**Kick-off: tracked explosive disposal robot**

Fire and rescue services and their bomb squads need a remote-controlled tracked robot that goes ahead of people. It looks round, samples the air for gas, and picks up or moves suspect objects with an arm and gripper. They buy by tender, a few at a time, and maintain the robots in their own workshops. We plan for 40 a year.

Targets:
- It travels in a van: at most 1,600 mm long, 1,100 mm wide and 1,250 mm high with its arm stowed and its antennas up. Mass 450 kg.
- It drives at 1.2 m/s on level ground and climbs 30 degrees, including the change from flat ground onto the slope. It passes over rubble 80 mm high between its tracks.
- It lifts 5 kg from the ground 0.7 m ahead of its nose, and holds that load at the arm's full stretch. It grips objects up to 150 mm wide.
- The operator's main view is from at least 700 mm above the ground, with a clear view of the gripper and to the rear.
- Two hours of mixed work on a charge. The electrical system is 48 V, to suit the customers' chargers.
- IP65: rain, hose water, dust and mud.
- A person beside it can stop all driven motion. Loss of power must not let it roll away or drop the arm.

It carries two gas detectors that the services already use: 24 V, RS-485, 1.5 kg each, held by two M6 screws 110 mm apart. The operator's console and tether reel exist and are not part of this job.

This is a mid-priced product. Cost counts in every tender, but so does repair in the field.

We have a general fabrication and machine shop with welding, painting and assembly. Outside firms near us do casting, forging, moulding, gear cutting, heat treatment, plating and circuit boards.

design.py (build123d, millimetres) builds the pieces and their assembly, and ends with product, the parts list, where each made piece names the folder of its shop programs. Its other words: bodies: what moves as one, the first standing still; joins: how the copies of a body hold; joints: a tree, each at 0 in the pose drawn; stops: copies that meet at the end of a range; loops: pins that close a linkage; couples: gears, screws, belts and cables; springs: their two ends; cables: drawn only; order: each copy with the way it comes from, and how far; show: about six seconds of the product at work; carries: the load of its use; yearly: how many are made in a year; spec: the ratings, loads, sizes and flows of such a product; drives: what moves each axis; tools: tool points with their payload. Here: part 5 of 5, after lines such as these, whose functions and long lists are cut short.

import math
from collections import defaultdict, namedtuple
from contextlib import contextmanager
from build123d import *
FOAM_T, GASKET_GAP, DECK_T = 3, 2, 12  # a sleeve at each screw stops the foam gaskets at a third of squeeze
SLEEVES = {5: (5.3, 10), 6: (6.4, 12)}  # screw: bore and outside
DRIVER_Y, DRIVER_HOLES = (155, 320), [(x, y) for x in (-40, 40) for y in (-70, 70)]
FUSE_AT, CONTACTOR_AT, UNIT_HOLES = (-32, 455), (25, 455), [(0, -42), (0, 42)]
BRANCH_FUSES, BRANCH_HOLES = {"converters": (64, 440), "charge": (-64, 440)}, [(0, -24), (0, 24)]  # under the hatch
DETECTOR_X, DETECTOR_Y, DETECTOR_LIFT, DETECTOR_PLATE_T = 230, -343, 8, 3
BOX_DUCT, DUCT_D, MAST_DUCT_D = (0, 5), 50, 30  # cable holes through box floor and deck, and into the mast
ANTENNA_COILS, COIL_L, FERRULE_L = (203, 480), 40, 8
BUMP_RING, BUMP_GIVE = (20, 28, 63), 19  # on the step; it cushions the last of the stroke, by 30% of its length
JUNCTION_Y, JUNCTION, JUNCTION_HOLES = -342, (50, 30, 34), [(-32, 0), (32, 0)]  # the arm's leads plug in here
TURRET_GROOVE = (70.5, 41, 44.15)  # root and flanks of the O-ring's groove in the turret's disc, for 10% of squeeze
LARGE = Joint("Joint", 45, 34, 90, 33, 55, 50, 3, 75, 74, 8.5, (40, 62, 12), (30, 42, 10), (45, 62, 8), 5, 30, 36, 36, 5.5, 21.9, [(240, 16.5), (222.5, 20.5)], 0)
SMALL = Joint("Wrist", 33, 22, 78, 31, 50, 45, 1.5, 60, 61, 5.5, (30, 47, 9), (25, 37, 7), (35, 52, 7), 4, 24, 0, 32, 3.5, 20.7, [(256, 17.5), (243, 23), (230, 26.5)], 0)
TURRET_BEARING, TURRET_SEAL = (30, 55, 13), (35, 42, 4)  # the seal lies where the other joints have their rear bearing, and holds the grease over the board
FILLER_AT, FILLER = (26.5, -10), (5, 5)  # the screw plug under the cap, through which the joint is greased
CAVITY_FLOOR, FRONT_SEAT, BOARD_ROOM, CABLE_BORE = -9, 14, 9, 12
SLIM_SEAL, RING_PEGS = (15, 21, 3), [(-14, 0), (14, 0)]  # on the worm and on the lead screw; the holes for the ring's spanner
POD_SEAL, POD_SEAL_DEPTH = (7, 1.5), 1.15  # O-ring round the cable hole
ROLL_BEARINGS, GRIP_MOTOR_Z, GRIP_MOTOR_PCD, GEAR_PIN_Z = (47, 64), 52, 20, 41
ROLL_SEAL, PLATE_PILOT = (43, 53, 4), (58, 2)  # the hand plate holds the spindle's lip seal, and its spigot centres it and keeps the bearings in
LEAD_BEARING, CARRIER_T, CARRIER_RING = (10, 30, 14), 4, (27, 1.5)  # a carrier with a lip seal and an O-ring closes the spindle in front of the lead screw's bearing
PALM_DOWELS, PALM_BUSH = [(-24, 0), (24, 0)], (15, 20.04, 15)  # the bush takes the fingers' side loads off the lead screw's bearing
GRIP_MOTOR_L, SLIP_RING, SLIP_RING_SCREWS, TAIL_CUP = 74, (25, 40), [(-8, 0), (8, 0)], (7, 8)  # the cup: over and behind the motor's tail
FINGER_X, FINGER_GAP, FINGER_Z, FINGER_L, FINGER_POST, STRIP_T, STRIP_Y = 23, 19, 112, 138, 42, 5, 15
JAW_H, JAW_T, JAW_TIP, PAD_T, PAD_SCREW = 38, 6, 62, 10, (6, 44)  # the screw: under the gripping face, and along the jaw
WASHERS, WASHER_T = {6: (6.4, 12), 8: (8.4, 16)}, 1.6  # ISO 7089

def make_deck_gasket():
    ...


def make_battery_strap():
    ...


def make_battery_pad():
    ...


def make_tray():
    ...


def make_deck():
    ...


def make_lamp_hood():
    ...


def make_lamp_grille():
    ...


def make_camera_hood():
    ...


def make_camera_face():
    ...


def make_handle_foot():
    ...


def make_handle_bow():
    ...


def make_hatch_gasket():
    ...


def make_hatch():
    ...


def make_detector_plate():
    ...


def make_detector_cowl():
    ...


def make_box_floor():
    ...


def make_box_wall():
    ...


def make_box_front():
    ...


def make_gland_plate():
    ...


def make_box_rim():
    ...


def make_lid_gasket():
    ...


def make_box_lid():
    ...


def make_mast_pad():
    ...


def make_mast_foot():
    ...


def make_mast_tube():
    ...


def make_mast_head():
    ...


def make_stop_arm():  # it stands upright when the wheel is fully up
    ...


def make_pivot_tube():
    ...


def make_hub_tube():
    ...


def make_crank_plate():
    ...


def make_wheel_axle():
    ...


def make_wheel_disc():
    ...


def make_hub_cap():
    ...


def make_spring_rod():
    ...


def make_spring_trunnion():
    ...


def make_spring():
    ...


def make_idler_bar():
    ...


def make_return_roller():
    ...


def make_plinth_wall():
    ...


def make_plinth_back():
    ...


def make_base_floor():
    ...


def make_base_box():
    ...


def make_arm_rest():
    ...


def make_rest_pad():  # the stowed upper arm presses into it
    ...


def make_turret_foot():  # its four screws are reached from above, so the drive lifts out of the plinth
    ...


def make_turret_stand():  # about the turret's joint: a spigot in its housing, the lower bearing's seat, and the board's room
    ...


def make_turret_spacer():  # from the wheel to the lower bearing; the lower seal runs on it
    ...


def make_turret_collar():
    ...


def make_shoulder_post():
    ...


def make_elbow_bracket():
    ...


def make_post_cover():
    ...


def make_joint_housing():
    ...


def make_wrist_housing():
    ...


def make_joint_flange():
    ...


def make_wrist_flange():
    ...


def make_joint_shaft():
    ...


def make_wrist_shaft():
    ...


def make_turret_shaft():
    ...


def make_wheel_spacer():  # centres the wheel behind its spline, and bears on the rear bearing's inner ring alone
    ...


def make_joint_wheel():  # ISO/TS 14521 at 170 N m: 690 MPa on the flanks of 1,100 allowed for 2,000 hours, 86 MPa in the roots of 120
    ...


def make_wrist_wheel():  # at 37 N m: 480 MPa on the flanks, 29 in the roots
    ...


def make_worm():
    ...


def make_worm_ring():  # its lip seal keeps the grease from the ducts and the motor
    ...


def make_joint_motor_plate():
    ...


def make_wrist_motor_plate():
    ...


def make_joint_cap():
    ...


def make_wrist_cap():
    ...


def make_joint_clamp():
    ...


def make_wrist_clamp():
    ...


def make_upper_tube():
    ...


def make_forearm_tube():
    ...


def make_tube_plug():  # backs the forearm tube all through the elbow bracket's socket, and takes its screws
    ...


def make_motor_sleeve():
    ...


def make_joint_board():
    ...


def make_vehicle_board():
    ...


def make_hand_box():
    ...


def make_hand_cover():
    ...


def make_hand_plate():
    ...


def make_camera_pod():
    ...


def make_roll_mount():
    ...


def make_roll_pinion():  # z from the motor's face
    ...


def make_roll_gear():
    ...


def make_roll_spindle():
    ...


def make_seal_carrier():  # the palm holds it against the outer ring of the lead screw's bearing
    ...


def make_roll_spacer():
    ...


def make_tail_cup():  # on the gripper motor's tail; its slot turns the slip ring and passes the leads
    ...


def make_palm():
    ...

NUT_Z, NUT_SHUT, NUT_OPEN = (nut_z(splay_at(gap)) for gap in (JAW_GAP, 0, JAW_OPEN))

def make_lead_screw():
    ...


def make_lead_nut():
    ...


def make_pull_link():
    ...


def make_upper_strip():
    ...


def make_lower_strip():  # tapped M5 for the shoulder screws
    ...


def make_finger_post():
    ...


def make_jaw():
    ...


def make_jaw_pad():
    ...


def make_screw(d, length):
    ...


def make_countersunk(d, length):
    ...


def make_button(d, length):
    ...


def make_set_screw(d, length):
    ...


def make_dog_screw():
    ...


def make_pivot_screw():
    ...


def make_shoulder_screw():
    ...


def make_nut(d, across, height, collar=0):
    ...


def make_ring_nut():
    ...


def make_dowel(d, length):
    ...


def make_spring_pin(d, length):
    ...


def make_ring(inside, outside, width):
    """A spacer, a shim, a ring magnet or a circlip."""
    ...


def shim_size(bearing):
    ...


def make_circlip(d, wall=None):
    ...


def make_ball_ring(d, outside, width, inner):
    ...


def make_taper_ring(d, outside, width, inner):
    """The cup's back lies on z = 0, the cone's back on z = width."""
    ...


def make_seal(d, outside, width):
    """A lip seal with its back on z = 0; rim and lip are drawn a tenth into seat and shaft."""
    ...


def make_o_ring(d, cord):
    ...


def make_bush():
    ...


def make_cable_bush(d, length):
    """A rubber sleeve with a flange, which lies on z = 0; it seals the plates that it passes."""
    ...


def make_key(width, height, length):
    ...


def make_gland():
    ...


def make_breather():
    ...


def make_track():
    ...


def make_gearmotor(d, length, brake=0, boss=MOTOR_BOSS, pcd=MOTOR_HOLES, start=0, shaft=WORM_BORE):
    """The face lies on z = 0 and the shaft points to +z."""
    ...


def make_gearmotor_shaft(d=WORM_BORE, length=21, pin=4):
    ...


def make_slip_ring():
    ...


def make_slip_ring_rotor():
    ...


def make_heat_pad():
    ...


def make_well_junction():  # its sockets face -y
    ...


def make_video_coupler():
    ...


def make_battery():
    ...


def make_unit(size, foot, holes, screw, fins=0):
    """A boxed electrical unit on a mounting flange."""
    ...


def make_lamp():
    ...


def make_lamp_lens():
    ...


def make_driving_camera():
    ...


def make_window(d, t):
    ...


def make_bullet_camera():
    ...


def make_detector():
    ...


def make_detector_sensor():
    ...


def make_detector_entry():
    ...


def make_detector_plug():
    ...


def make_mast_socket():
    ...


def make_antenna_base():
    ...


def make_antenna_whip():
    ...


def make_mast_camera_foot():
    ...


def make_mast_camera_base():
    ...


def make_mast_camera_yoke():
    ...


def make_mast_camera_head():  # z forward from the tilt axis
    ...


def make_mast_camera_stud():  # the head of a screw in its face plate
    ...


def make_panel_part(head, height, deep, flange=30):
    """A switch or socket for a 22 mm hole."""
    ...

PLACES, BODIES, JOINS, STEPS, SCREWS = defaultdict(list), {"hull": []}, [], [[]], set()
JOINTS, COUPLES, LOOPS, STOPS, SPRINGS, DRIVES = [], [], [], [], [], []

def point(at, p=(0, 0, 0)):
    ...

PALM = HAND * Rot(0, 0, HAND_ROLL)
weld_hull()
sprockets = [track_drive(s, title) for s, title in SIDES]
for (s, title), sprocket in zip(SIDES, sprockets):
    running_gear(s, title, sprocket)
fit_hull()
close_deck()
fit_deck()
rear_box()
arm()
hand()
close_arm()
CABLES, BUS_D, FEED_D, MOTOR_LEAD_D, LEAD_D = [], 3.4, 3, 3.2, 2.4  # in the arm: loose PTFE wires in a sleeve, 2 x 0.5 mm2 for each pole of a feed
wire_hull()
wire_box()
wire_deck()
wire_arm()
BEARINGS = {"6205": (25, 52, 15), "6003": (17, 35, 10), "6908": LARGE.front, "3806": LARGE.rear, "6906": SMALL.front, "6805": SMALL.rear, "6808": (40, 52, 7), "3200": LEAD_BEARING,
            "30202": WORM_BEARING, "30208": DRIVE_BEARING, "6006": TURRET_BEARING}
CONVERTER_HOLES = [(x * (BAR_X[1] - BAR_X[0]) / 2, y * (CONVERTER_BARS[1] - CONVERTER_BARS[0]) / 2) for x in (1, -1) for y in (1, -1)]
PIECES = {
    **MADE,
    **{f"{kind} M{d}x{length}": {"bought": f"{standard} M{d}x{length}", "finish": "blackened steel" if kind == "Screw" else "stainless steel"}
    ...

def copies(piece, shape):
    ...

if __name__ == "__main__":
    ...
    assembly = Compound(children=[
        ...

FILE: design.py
        *copies("Screw M10x22", make_screw(10, 22)),  # Screw M10x22
        *copies("Pivot tube", make_pivot_tube()),  # Pivot tube
        *copies("Crank plate", make_crank_plate()),  # Crank plate
        *copies("Hub tube", make_hub_tube()),  # Hub tube
        *copies("Stop arm", make_stop_arm()),  # Stop arm
        *copies("Pivot bush", make_bush()),  # Pivot bush
        *copies("Wheel axle", make_wheel_axle()),  # Wheel axle
        *copies("Bearing 6205 outer ring", make_ball_ring(*BEARINGS["6205"], False)),  # Bearing 6205 outer ring
        *copies("Bearing 6205 inner ring", make_ball_ring(*BEARINGS["6205"], True)),  # Bearing 6205 inner ring
        *copies("Wheel disc", make_wheel_disc()),  # Wheel disc
        *copies("Hub cap", make_hub_cap()),  # Hub cap
        *copies("Spring rod", make_spring_rod()),  # Spring rod
        *copies("Bump ring", make_ring(*BUMP_RING)),  # Bump ring
        *copies("Spring", make_spring()),  # Spring
        *copies("Spring trunnion", make_spring_trunnion()),  # Spring trunnion
        *copies("Lock nut M12", make_nut(12, 18, 10.8, 3.6)),  # Lock nut M12
        *copies("Pivot screw", make_pivot_screw()),  # Pivot screw
        *copies("Circlip 30", make_circlip(30)),  # Circlip 30
        *copies("Return roller", make_return_roller()),  # Return roller
        *copies("Bearing 6003 outer ring", make_ball_ring(*BEARINGS["6003"], False)),  # Bearing 6003 outer ring
        *copies("Bearing 6003 inner ring", make_ball_ring(*BEARINGS["6003"], True)),  # Bearing 6003 inner ring
        *copies("Circlip 17", make_circlip(17)),  # Circlip 17
        *copies("Idler bar", make_idler_bar()),  # Idler bar
        *copies("Tension nut", make_ring_nut()),  # Tension nut
        *copies("Set screw M10x16", make_set_screw(10, 16)),  # Set screw M10x16
        *copies("Track", make_track()),  # Track
        *copies("Converter 24 V", make_unit((160, 116, 62), (205, 120), CONVERTER_HOLES, 6, 11)),  # Converter 24 V
        *copies("Screw M6x10", make_screw(6, 10)),  # Screw M6x10
        *copies("Converter 12 V", make_unit((160, 116, 48), (205, 120), CONVERTER_HOLES, 6, 11)),  # Converter 12 V
        *copies("Battery", make_battery()),  # Battery
        *copies("Battery strap", make_battery_strap()),  # Battery strap
        *copies("Battery pad", make_battery_pad()),  # Battery pad
        *copies("Tray", make_tray()),  # Tray
        *copies("Track driver", make_unit((120, 126, 58), (120, 152), DRIVER_HOLES, 4, 9)),  # Track driver
        *copies("Screw M4x8", make_screw(4, 8)),  # Screw M4x8
        *copies("Main fuse", make_unit((36, 68, 36), (36, 96), UNIT_HOLES, 4)),  # Main fuse
        *copies("Contactor", make_unit((52, 62, 66), (52, 96), UNIT_HOLES, 4)),  # Contactor
        *copies("Branch fuse", make_unit((20, 36, 24), (20, 58), BRANCH_HOLES, 4)),  # Branch fuse
        *copies("Screw M6x14", make_screw(6, 14)),  # Screw M6x14
        *copies("Stop button", make_panel_part(40, 36, 44)),  # Stop button
        *copies("Panel nut M22", make_nut(22, 27, 5)),  # Panel nut M22
        *copies("Isolator", make_panel_part(34, 30, 44)),  # Isolator
        *copies("Charge socket", make_panel_part(28, 24, 30)),  # Charge socket
        *copies("Tether socket", make_panel_part(26, 24, 30)),  # Tether socket
        *copies("Bullet camera", make_bullet_camera()),  # Bullet camera
        *copies("Breather", make_breather()),  # Breather
        *copies("Deck gasket", make_deck_gasket()),  # Deck gasket
        *copies("Gasket sleeve M6", make_ring(*SLEEVES[6], GASKET_GAP)),  # Gasket sleeve M6
        *copies("Deck", make_deck()),  # Deck
        *copies("Plinth wall", make_plinth_wall()),  # Plinth wall
        *copies("Plinth back", make_plinth_back()),  # Plinth back
        *copies("Base floor", make_base_floor()),  # Base floor
        *copies("Lamp hood", make_lamp_hood()),  # Lamp hood
        *copies("Lamp grille", make_lamp_grille()),  # Lamp grille
        *copies("Camera hood", make_camera_hood()),  # Camera hood
        *copies("Camera face", make_camera_face()),  # Camera face
        *copies("Screw M6x25", make_screw(6, 25)),  # Screw M6x25
        *copies("Driving camera", make_driving_camera()),  # Driving camera
        *copies("Driving camera lamp", make_window(9, 2)),  # Driving camera lamp
        *copies("Panel nut M12", make_nut(12, 15, 2.8)),  # Panel nut M12
        *copies("Arm junction", make_unit(JUNCTION, (76, JUNCTION[1]), JUNCTION_HOLES, 4)),  # Arm junction
        *copies("Joint housing", make_joint_housing()),  # Joint housing
        *copies("Worm", make_worm()),  # Worm
        *copies("Bearing 30202 outer ring", make_taper_ring(*BEARINGS["30202"], False)),  # Bearing 30202 outer ring
        *copies("Bearing 30202 inner ring", make_taper_ring(*BEARINGS["30202"], True)),  # Bearing 30202 inner ring
        *copies("Worm ring", make_worm_ring()),  # Worm ring
        *copies("Slim seal", make_seal(*SLIM_SEAL)),  # Slim seal
        *copies("Grease plug", make_set_screw(*FILLER)),  # Grease plug
        *copies("Turret gearmotor", make_gearmotor(LARGE.motor, 102)),  # Turret gearmotor
        *copies("Turret gearmotor shaft", make_gearmotor_shaft()),  # Turret gearmotor shaft
        *copies("Spring pin 4x16", make_spring_pin(4, 16)),  # Spring pin 4x16
        *copies("Joint motor plate", make_joint_motor_plate()),  # Joint motor plate
        *copies("Countersunk M3x20", make_countersunk(3, 20)),  # Countersunk M3x20
        *copies("Bearing 3806 outer ring", make_ball_ring(*BEARINGS["3806"], False)),  # Bearing 3806 outer ring
        *copies("Bearing 3806 inner ring", make_ball_ring(*BEARINGS["3806"], True)),  # Bearing 3806 inner ring
        *copies("Joint flange", make_joint_flange()),  # Joint flange
        *copies("Joint seal", make_seal(*LARGE.seal)),  # Joint seal
        *copies("Bearing 6908 outer ring", make_ball_ring(*BEARINGS["6908"], False)),  # Bearing 6908 outer ring
        *copies("Bearing 6908 inner ring", make_ball_ring(*BEARINGS["6908"], True)),  # Bearing 6908 inner ring
        *copies("Turret shaft", make_turret_shaft()),  # Turret shaft
        *copies("Key 8x7x20", make_key(8, 7, 20)),  # Key 8x7x20
        *copies("Joint wheel", make_joint_wheel()),  # Joint wheel
        *copies("Wheel spacer", make_wheel_spacer()),  # Wheel spacer
        *copies("Countersunk M3x12", make_countersunk(3, 12)),  # Countersunk M3x12
        *copies("Ring magnet", make_ring(CABLE_BORE, 18, 3)),  # Ring magnet
        *copies("Heat pad", make_heat_pad()),  # Heat pad
        *copies("Board spacer", make_ring(2.7, 5, 2)),  # Board spacer
        *copies("Joint board", make_joint_board()),  # Joint board
        *copies("Screw M2.5x8", make_screw(2.5, 8)),  # Screw M2.5x8
        *copies("Motor sleeve", make_motor_sleeve()),  # Motor sleeve
        *copies("Sealing screw M4x12", make_countersunk(4, 12)),  # Sealing screw M4x12
        *copies("Turret seal", make_seal(*TURRET_SEAL)),  # Turret seal
        *copies("Turret spacer", make_turret_spacer()),  # Turret spacer
        *copies("Turret stand", make_turret_stand()),  # Turret stand
        *copies("Turret shim", make_ring(*shim_size(TURRET_BEARING))),  # Turret shim
        *copies("Bearing 6006 outer ring", make_ball_ring(*BEARINGS["6006"], False)),  # Bearing 6006 outer ring
        *copies("Bearing 6006 inner ring", make_ball_ring(*BEARINGS["6006"], True)),  # Bearing 6006 inner ring
        *copies("Spiral ring 30", make_circlip(30, 2.6)),  # Spiral ring 30
        *copies("Turret foot", make_turret_foot()),  # Turret foot
        *copies("Screw M4x35", make_screw(4, 35)),  # Screw M4x35
        *copies("Screw M8x20", make_screw(8, 20)),  # Screw M8x20
        *copies("Cable gland", make_gland()),  # Cable gland
        *copies("Lamp", make_lamp()),  # Lamp
        *copies("Lamp lens", make_lamp_lens()),  # Lamp lens
        *copies("Button screw M5x12", make_button(5, 12)),  # Button screw M5x12
        *copies("Handle foot", make_handle_foot()),  # Handle foot
        *copies("Handle bow", make_handle_bow()),  # Handle bow
        *copies("Screw M5x12", make_screw(5, 12)),  # Screw M5x12
        *copies("Hatch gasket", make_hatch_gasket()),  # Hatch gasket
        *copies("Gasket sleeve M5", make_ring(*SLEEVES[5], GASKET_GAP)),  # Gasket sleeve M5
        *copies("Hatch", make_hatch()),  # Hatch
        *copies("Plate spacer", make_ring(6.4, 12, DETECTOR_LIFT)),  # Plate spacer
        *copies("Detector plate", make_detector_plate()),  # Detector plate
        *copies("Gas detector", make_detector()),  # Gas detector
        *copies("Gas detector window", make_window(64, 3)),  # Gas detector window
        *copies("Gas detector sensor", make_detector_sensor()),  # Gas detector sensor
        *copies("Gas detector entry", make_detector_entry()),  # Gas detector entry
        *copies("Gas detector plug", make_detector_plug()),  # Gas detector plug
        *copies("Washer M6", make_ring(*WASHERS[6], WASHER_T)),  # Washer M6
        *copies("Screw M6x30", make_screw(6, 30)),  # Screw M6x30
        *copies("Detector cowl", make_detector_cowl()),  # Detector cowl
        *copies("Box floor", make_box_floor()),  # Box floor
        *copies("Box wall", make_box_wall()),  # Box wall
        *copies("Box front", make_box_front()),  # Box front
        *copies("Gland plate", make_gland_plate()),  # Gland plate
        *copies("Box rim", make_box_rim()),  # Box rim
        *copies("Radio", make_unit((52, 72, 26), (52, 96), UNIT_HOLES, 4)),  # Radio
        *copies("Video encoder", make_unit((90, 72, 30), (90, 96), UNIT_HOLES, 4, 7)),  # Video encoder
        *copies("Network switch", make_unit((80, 72, 24), (80, 96), UNIT_HOLES, 4)),  # Network switch
        *copies("Board pillar", make_ring(3.2, 6, 7)),  # Board pillar
        *copies("Vehicle board", make_vehicle_board()),  # Vehicle board
        *copies("Screw M3x12", make_screw(3, 12)),  # Screw M3x12
        *copies("Screw M6x16", make_screw(6, 16)),  # Screw M6x16
        *copies("Duct bush", make_cable_bush(DUCT_D, 18)),  # Duct bush
        *copies("Lid gasket", make_lid_gasket()),  # Lid gasket
        *copies("Box lid", make_box_lid()),  # Box lid
        *copies("Mast pad", make_mast_pad()),  # Mast pad
        *copies("Mast foot", make_mast_foot()),  # Mast foot
        *copies("Mast tube", make_mast_tube()),  # Mast tube
        *copies("Mast head", make_mast_head()),  # Mast head
        *copies("Screw M6x20", make_screw(6, 20)),  # Screw M6x20
        *copies("Mast bush", make_cable_bush(MAST_DUCT_D, 18)),  # Mast bush
        *copies("Antenna base", make_antenna_base()),  # Antenna base
        *copies("Antenna whip", make_antenna_whip()),  # Antenna whip
        *copies("Antenna sleeve", make_ring(16, 23, 28)),  # Antenna sleeve
        *copies("Antenna coil", make_ring(3.5, 10, COIL_L)),  # Antenna coil
        *copies("Antenna nut", make_nut(16, 22, 5)),  # Antenna nut
        *copies("Mast socket", make_mast_socket()),  # Mast socket
        *copies("Mast camera foot", make_mast_camera_foot()),  # Mast camera foot
        *copies("Mast camera base", make_mast_camera_base()),  # Mast camera base
        *copies("Mast camera yoke", make_mast_camera_yoke()),  # Mast camera yoke
        *copies("Mast camera head", make_mast_camera_head()),  # Mast camera head
        *copies("Zoom window", make_window(42, 1.5)),  # Zoom window
        *copies("Thermal window", make_window(28, 1.5)),  # Thermal window
        *copies("Mast camera lamp", make_window(16, 1.5)),  # Mast camera lamp
        *copies("Light sensor", make_window(5, 1.5)),  # Light sensor
        *copies("Mast camera stud", make_mast_camera_stud()),  # Mast camera stud
        *copies("Turret O-ring", make_o_ring(TURRET_GROOVE[0], 2.5)),  # Turret O-ring
        *copies("Base box", make_base_box()),  # Base box
        *copies("Washer M8", make_ring(*WASHERS[8], WASHER_T)),  # Washer M8
        *copies("Screw M8x22", make_screw(8, 22)),  # Screw M8x22
        *copies("Arm rest", make_arm_rest()),  # Arm rest
        *copies("Rest pad", make_rest_pad()),  # Rest pad
        *copies("Turret collar", make_turret_collar()),  # Turret collar
        *copies("Dowel 5x16", make_dowel(5, 16)),  # Dowel 5x16
        *copies("Shoulder post", make_shoulder_post()),  # Shoulder post
        *copies("Well junction", make_well_junction()),  # Well junction
        *copies("Countersunk M3x16", make_countersunk(3, 16)),  # Countersunk M3x16
        *copies("Screw M5x25", make_screw(5, 25)),  # Screw M5x25
        *copies("Shoulder gearmotor", make_gearmotor(LARGE.motor, 130, 32)),  # Shoulder gearmotor
        *copies("Shoulder gearmotor shaft", make_gearmotor_shaft()),  # Shoulder gearmotor shaft
        *copies("Joint shaft", make_joint_shaft()),  # Joint shaft
        *copies("Joint shim", make_ring(*shim_size(LARGE.rear))),  # Joint shim
        *copies("Joint cap", make_joint_cap()),  # Joint cap
        *copies("Countersunk M4x10", make_countersunk(4, 10)),  # Countersunk M4x10
        *copies("Dowel 6x20", make_dowel(6, 20)),  # Dowel 6x20
        *copies("Joint clamp", make_joint_clamp()),  # Joint clamp
        *copies("Upper tube", make_upper_tube()),  # Upper tube
        *copies("Elbow gearmotor", make_gearmotor(LARGE.motor, 112, 32)),  # Elbow gearmotor
        *copies("Elbow gearmotor shaft", make_gearmotor_shaft()),  # Elbow gearmotor shaft
        *copies("Screw M5x20", make_screw(5, 20)),  # Screw M5x20
        *copies("Post cover", make_post_cover()),  # Post cover
        *copies("Button screw M3x8", make_button(3, 8)),  # Button screw M3x8
        *copies("Elbow bracket", make_elbow_bracket()),  # Elbow bracket
        *copies("Tube plug", make_tube_plug()),  # Tube plug
        *copies("Wrist clamp", make_wrist_clamp()),  # Wrist clamp
        *copies("Forearm tube", make_forearm_tube()),  # Forearm tube
        *copies("Wrist housing", make_wrist_housing()),  # Wrist housing
        *copies("Wrist gearmotor", make_gearmotor(SMALL.motor, 92, 28)),  # Wrist gearmotor
        *copies("Wrist gearmotor shaft", make_gearmotor_shaft()),  # Wrist gearmotor shaft
        *copies("Wrist motor plate", make_wrist_motor_plate()),  # Wrist motor plate
        *copies("Bearing 6805 outer ring", make_ball_ring(*BEARINGS["6805"], False)),  # Bearing 6805 outer ring
        *copies("Bearing 6805 inner ring", make_ball_ring(*BEARINGS["6805"], True)),  # Bearing 6805 inner ring
        *copies("Wrist flange", make_wrist_flange()),  # Wrist flange
        *copies("Wrist seal", make_seal(*SMALL.seal)),  # Wrist seal
        *copies("Bearing 6906 outer ring", make_ball_ring(*BEARINGS["6906"], False)),  # Bearing 6906 outer ring
        *copies("Bearing 6906 inner ring", make_ball_ring(*BEARINGS["6906"], True)),  # Bearing 6906 inner ring
        *copies("Wrist shaft", make_wrist_shaft()),  # Wrist shaft
        *copies("Wrist wheel", make_wrist_wheel()),  # Wrist wheel
        *copies("Wrist shim", make_ring(*shim_size(SMALL.rear))),  # Wrist shim
        *copies("Video coupler", make_video_coupler()),  # Video coupler
        *copies("Circlip 25", make_circlip(25)),  # Circlip 25
        *copies("Wrist cap", make_wrist_cap()),  # Wrist cap
        *copies("Hand box", make_hand_box()),  # Hand box
        *copies("Slip ring", make_slip_ring()),  # Slip ring
        *copies("Slip ring rotor", make_slip_ring_rotor()),  # Slip ring rotor
        *copies("Sealing screw M3x10", make_countersunk(3, 10)),  # Sealing screw M3x10
        *copies("Pod O-ring", make_o_ring(*POD_SEAL)),  # Pod O-ring
        *copies("Board pillar long", make_ring(2.7, 5, 10)),  # Board pillar long
        *copies("Screw M2.5x20", make_screw(2.5, 20)),  # Screw M2.5x20
        *copies("Camera pod", make_camera_pod()),  # Camera pod
        *copies("Countersunk M3x30", make_countersunk(3, 30)),  # Countersunk M3x30
        *copies("Screw M4x16", make_screw(4, 16)),  # Screw M4x16
        *copies("Roll spindle", make_roll_spindle()),  # Roll spindle
        *copies("Gripper gearmotor", make_gearmotor(28, GRIP_MOTOR_L, 0, 12, GRIP_MOTOR_PCD, 45, 6)),  # Gripper gearmotor
        *copies("Gripper gearmotor shaft", make_gearmotor_shaft(6, 16, 2.5)),  # Gripper gearmotor shaft
        *copies("Spring pin 2.5x10", make_spring_pin(2.5, 10)),  # Spring pin 2.5x10
        *copies("Tail cup", make_tail_cup()),  # Tail cup
        *copies("Screw M3x10", make_screw(3, 10)),  # Screw M3x10
        *copies("Lead screw", make_lead_screw()),  # Lead screw
        *copies("Bearing 3200 outer ring", make_ball_ring(*BEARINGS["3200"], False)),  # Bearing 3200 outer ring
        *copies("Bearing 3200 inner ring", make_ball_ring(*BEARINGS["3200"], True)),  # Bearing 3200 inner ring
        *copies("Circlip 10", make_circlip(10)),  # Circlip 10
        *copies("Seal carrier", make_seal_carrier()),  # Seal carrier
        *copies("Carrier O-ring", make_o_ring(*CARRIER_RING)),  # Carrier O-ring
        *copies("Palm", make_palm()),  # Palm
        *copies("Palm bush", make_ring(*PALM_BUSH)),  # Palm bush
        *copies("Dowel 3x10", make_dowel(3, 10)),  # Dowel 3x10
        *copies("Hand plate", make_hand_plate()),  # Hand plate
        *copies("Roll seal", make_seal(*ROLL_SEAL)),  # Roll seal
        *copies("Bearing 6808 outer ring", make_ball_ring(*BEARINGS["6808"], False)),  # Bearing 6808 outer ring
        *copies("Bearing 6808 inner ring", make_ball_ring(*BEARINGS["6808"], True)),  # Bearing 6808 inner ring
        *copies("Roll spacer", make_roll_spacer()),  # Roll spacer
        *copies("Roll gear", make_roll_gear()),  # Roll gear
        *copies("Dog screw", make_dog_screw()),  # Dog screw
        *copies("Screw M4x12", make_screw(4, 12)),  # Screw M4x12
        *copies("Roll gearmotor", make_gearmotor(32, 80, start=45, shaft=8)),  # Roll gearmotor
        *copies("Roll gearmotor shaft", make_gearmotor_shaft(8, 21, 3)),  # Roll gearmotor shaft
        *copies("Roll mount", make_roll_mount()),  # Roll mount
        *copies("Roll pinion", make_roll_pinion()),  # Roll pinion
        *copies("Spring pin 3x12", make_spring_pin(3, 12)),  # Spring pin 3x12
        *copies("Hand cover", make_hand_cover()),  # Hand cover
        *copies("Countersunk M3x8", make_countersunk(3, 8)),  # Countersunk M3x8
        *copies("Lead nut", make_lead_nut()),  # Lead nut
        *copies("Finger post", make_finger_post()),  # Finger post
        *copies("Pull link", make_pull_link()),  # Pull link
        *copies("Upper strip", make_upper_strip()),  # Upper strip
        *copies("Lower strip", make_lower_strip()),  # Lower strip
        *copies("Dowel 5x20", make_dowel(5, 20)),  # Dowel 5x20
        *copies("Jaw", make_jaw()),  # Jaw
        *copies("Jaw pad", make_jaw_pad()),  # Jaw pad
        *copies("Shoulder screw", make_shoulder_screw()),  # Shoulder screw
    ])

product = {
    "name": "Tracked explosive disposal robot",
    "yearly": 40,
    "pieces": PIECES,
    "bodies": BODIES,
    "joins": JOINS,
    "joints": JOINTS,
    "stops": STOPS,
    "loops": LOOPS,
    "couples": COUPLES,
    "springs": SPRINGS,
    "drives": DRIVES,
    "tools": [{"on": "Palm-1", "at": point(PALM, (0, 0, FINGER_Z + FINGER_L + JAW_TIP / 2)), "payload_kg": 5}],
    # Rails
    #   48 V, 125 A: battery, main fuse, isolator, contactor (25 mm2), then 10 mm2 to each track driver; the return runs from the drivers to the battery.
    #   Both converters: from behind the isolator, through one 30 A fuse and 4 mm2. Charge socket: through the other 30 A fuse to the battery's protection board.
    #   24 V, 30 A, by 4 mm2 to the vehicle board, which shares it out:
    #     behind its two 30 A stop relays: feed 1 (turret, shoulder: 7.7 A rated, 10.9 peak) and feed 2 (elbow, wrist, roll, gripper: 8.5 A rated, 12.2 peak),
    #     each with a 15 A fuse, 1 mm2 and two 6.5 A contacts a pole; and the track brakes (1.6 A, 3 A fuse);
    #     ahead of them, each with a fuse of its own, so that no cable on the deck can stop the tracks: the stop loop with its coils (0.3 A, 2 A fuse),
    #     the joint boards' logic (0.12 A, 1 A), the gas detectors (0.17 A, 1 A) and the lamps (1.5 A, 3 A), which are switched in their live core.
    #   12 V, 5 A: through the vehicle board (7.5 A fuse) to the network switch, from its ports to encoder and radios, and from the encoder to the other cameras.
    #     The mast camera's port (2.1 A) has an input of its own, fed by one more core in the switch's lead from behind a 5 A stop relay on the vehicle board.
    #   All fuses on the vehicle board are mini blades in holders.
    # Loads
    #   Each track motor: its driver (60 A, 120 A peak) by a 3 x 10 mm2 cable; Hall sensors and encoder by a second cable; its 24 V brake by a third, from the vehicle board's brake output.
    #   Turret, shoulder, elbow, wrist, roll and gripper motors, with their encoders and brakes: one joint board each, which measures the motor's current
    #   and limits it to 4.7, 6, 5.3, 3.1, 1.3 and 2.2 A. The boards hang on one RS-485 lead, which twists in the hollow shafts beside the feeds.
    #   A joint board's plugs can't be mixed up: feeds 4 ways and motor 2 ways at 2 mm pitch (6.5 A); brake 2, data 3 and encoders 5 ways at 1 mm (1 A).
    #   Angles: a Hall pair over the output's magnet in the four worm joints, and the slip ring's absolute encoder for the roll, which is endless.
    #   The gripper's motor and encoder are fed through that slip ring; it finds its zero on the lead screw's collar, and its board keeps the count through a stop.
    #   Stop button: one contact lies in the coils of the contactor and the first relay, the other in that of the second, so it cuts the drives, and all spring brakes close.
    #   The mast camera's relay is fed with the second's coil, through a contact of its own: it drops out with it, and closes again only at the operator's command.
    #   The vehicle board is master of three RS-485 buses, each biased to idle high: track drivers, arm, and gas detectors.
    #   Lamps and detectors: vehicle board. Mast camera, radios and tether: network switch.
    #   Driving, rear and both hand cameras: the video encoder's four channels, each by a screened core of its own; all but the rear one pass the arm's junction.
    #   Service: the upper arm unplugs under the post's cover, and post, collar and base box then lift off; the forearm under the bracket's cover; the hand under the wrist's cap.
    "cables": CABLES,
    "order": STEPS[0],
    "show": [{"move": {"left track": 240, "right track": 240, "pan": 30, "tilt": -12, "shoulder": 95, "elbow": 60}, "seconds": 1.5},
             {"move": {"turret": 20, "shoulder": 155, "elbow": 100, "wrist": -15, "grip": round(NUT_Z - NUT_OPEN) - 1, "pan": 10}, "seconds": 1.4},
             {"move": {"grip": 6}, "seconds": 0.7},
             {"move": {"turret": -35, "shoulder": 105, "elbow": 110, "wrist": 20, "roll": 90, "pan": -30, "tilt": 20}, "seconds": 1.4},
             {"move": {"left track": 0, "right track": 120}, "seconds": 1}],
    "carries": [{"on": ["Jaw-1", "Jaw-2"], "newtons": 50}],
    "spec": {"grams": 450000, "volts": 48, "run_hours": 2, "ip": 65},
}
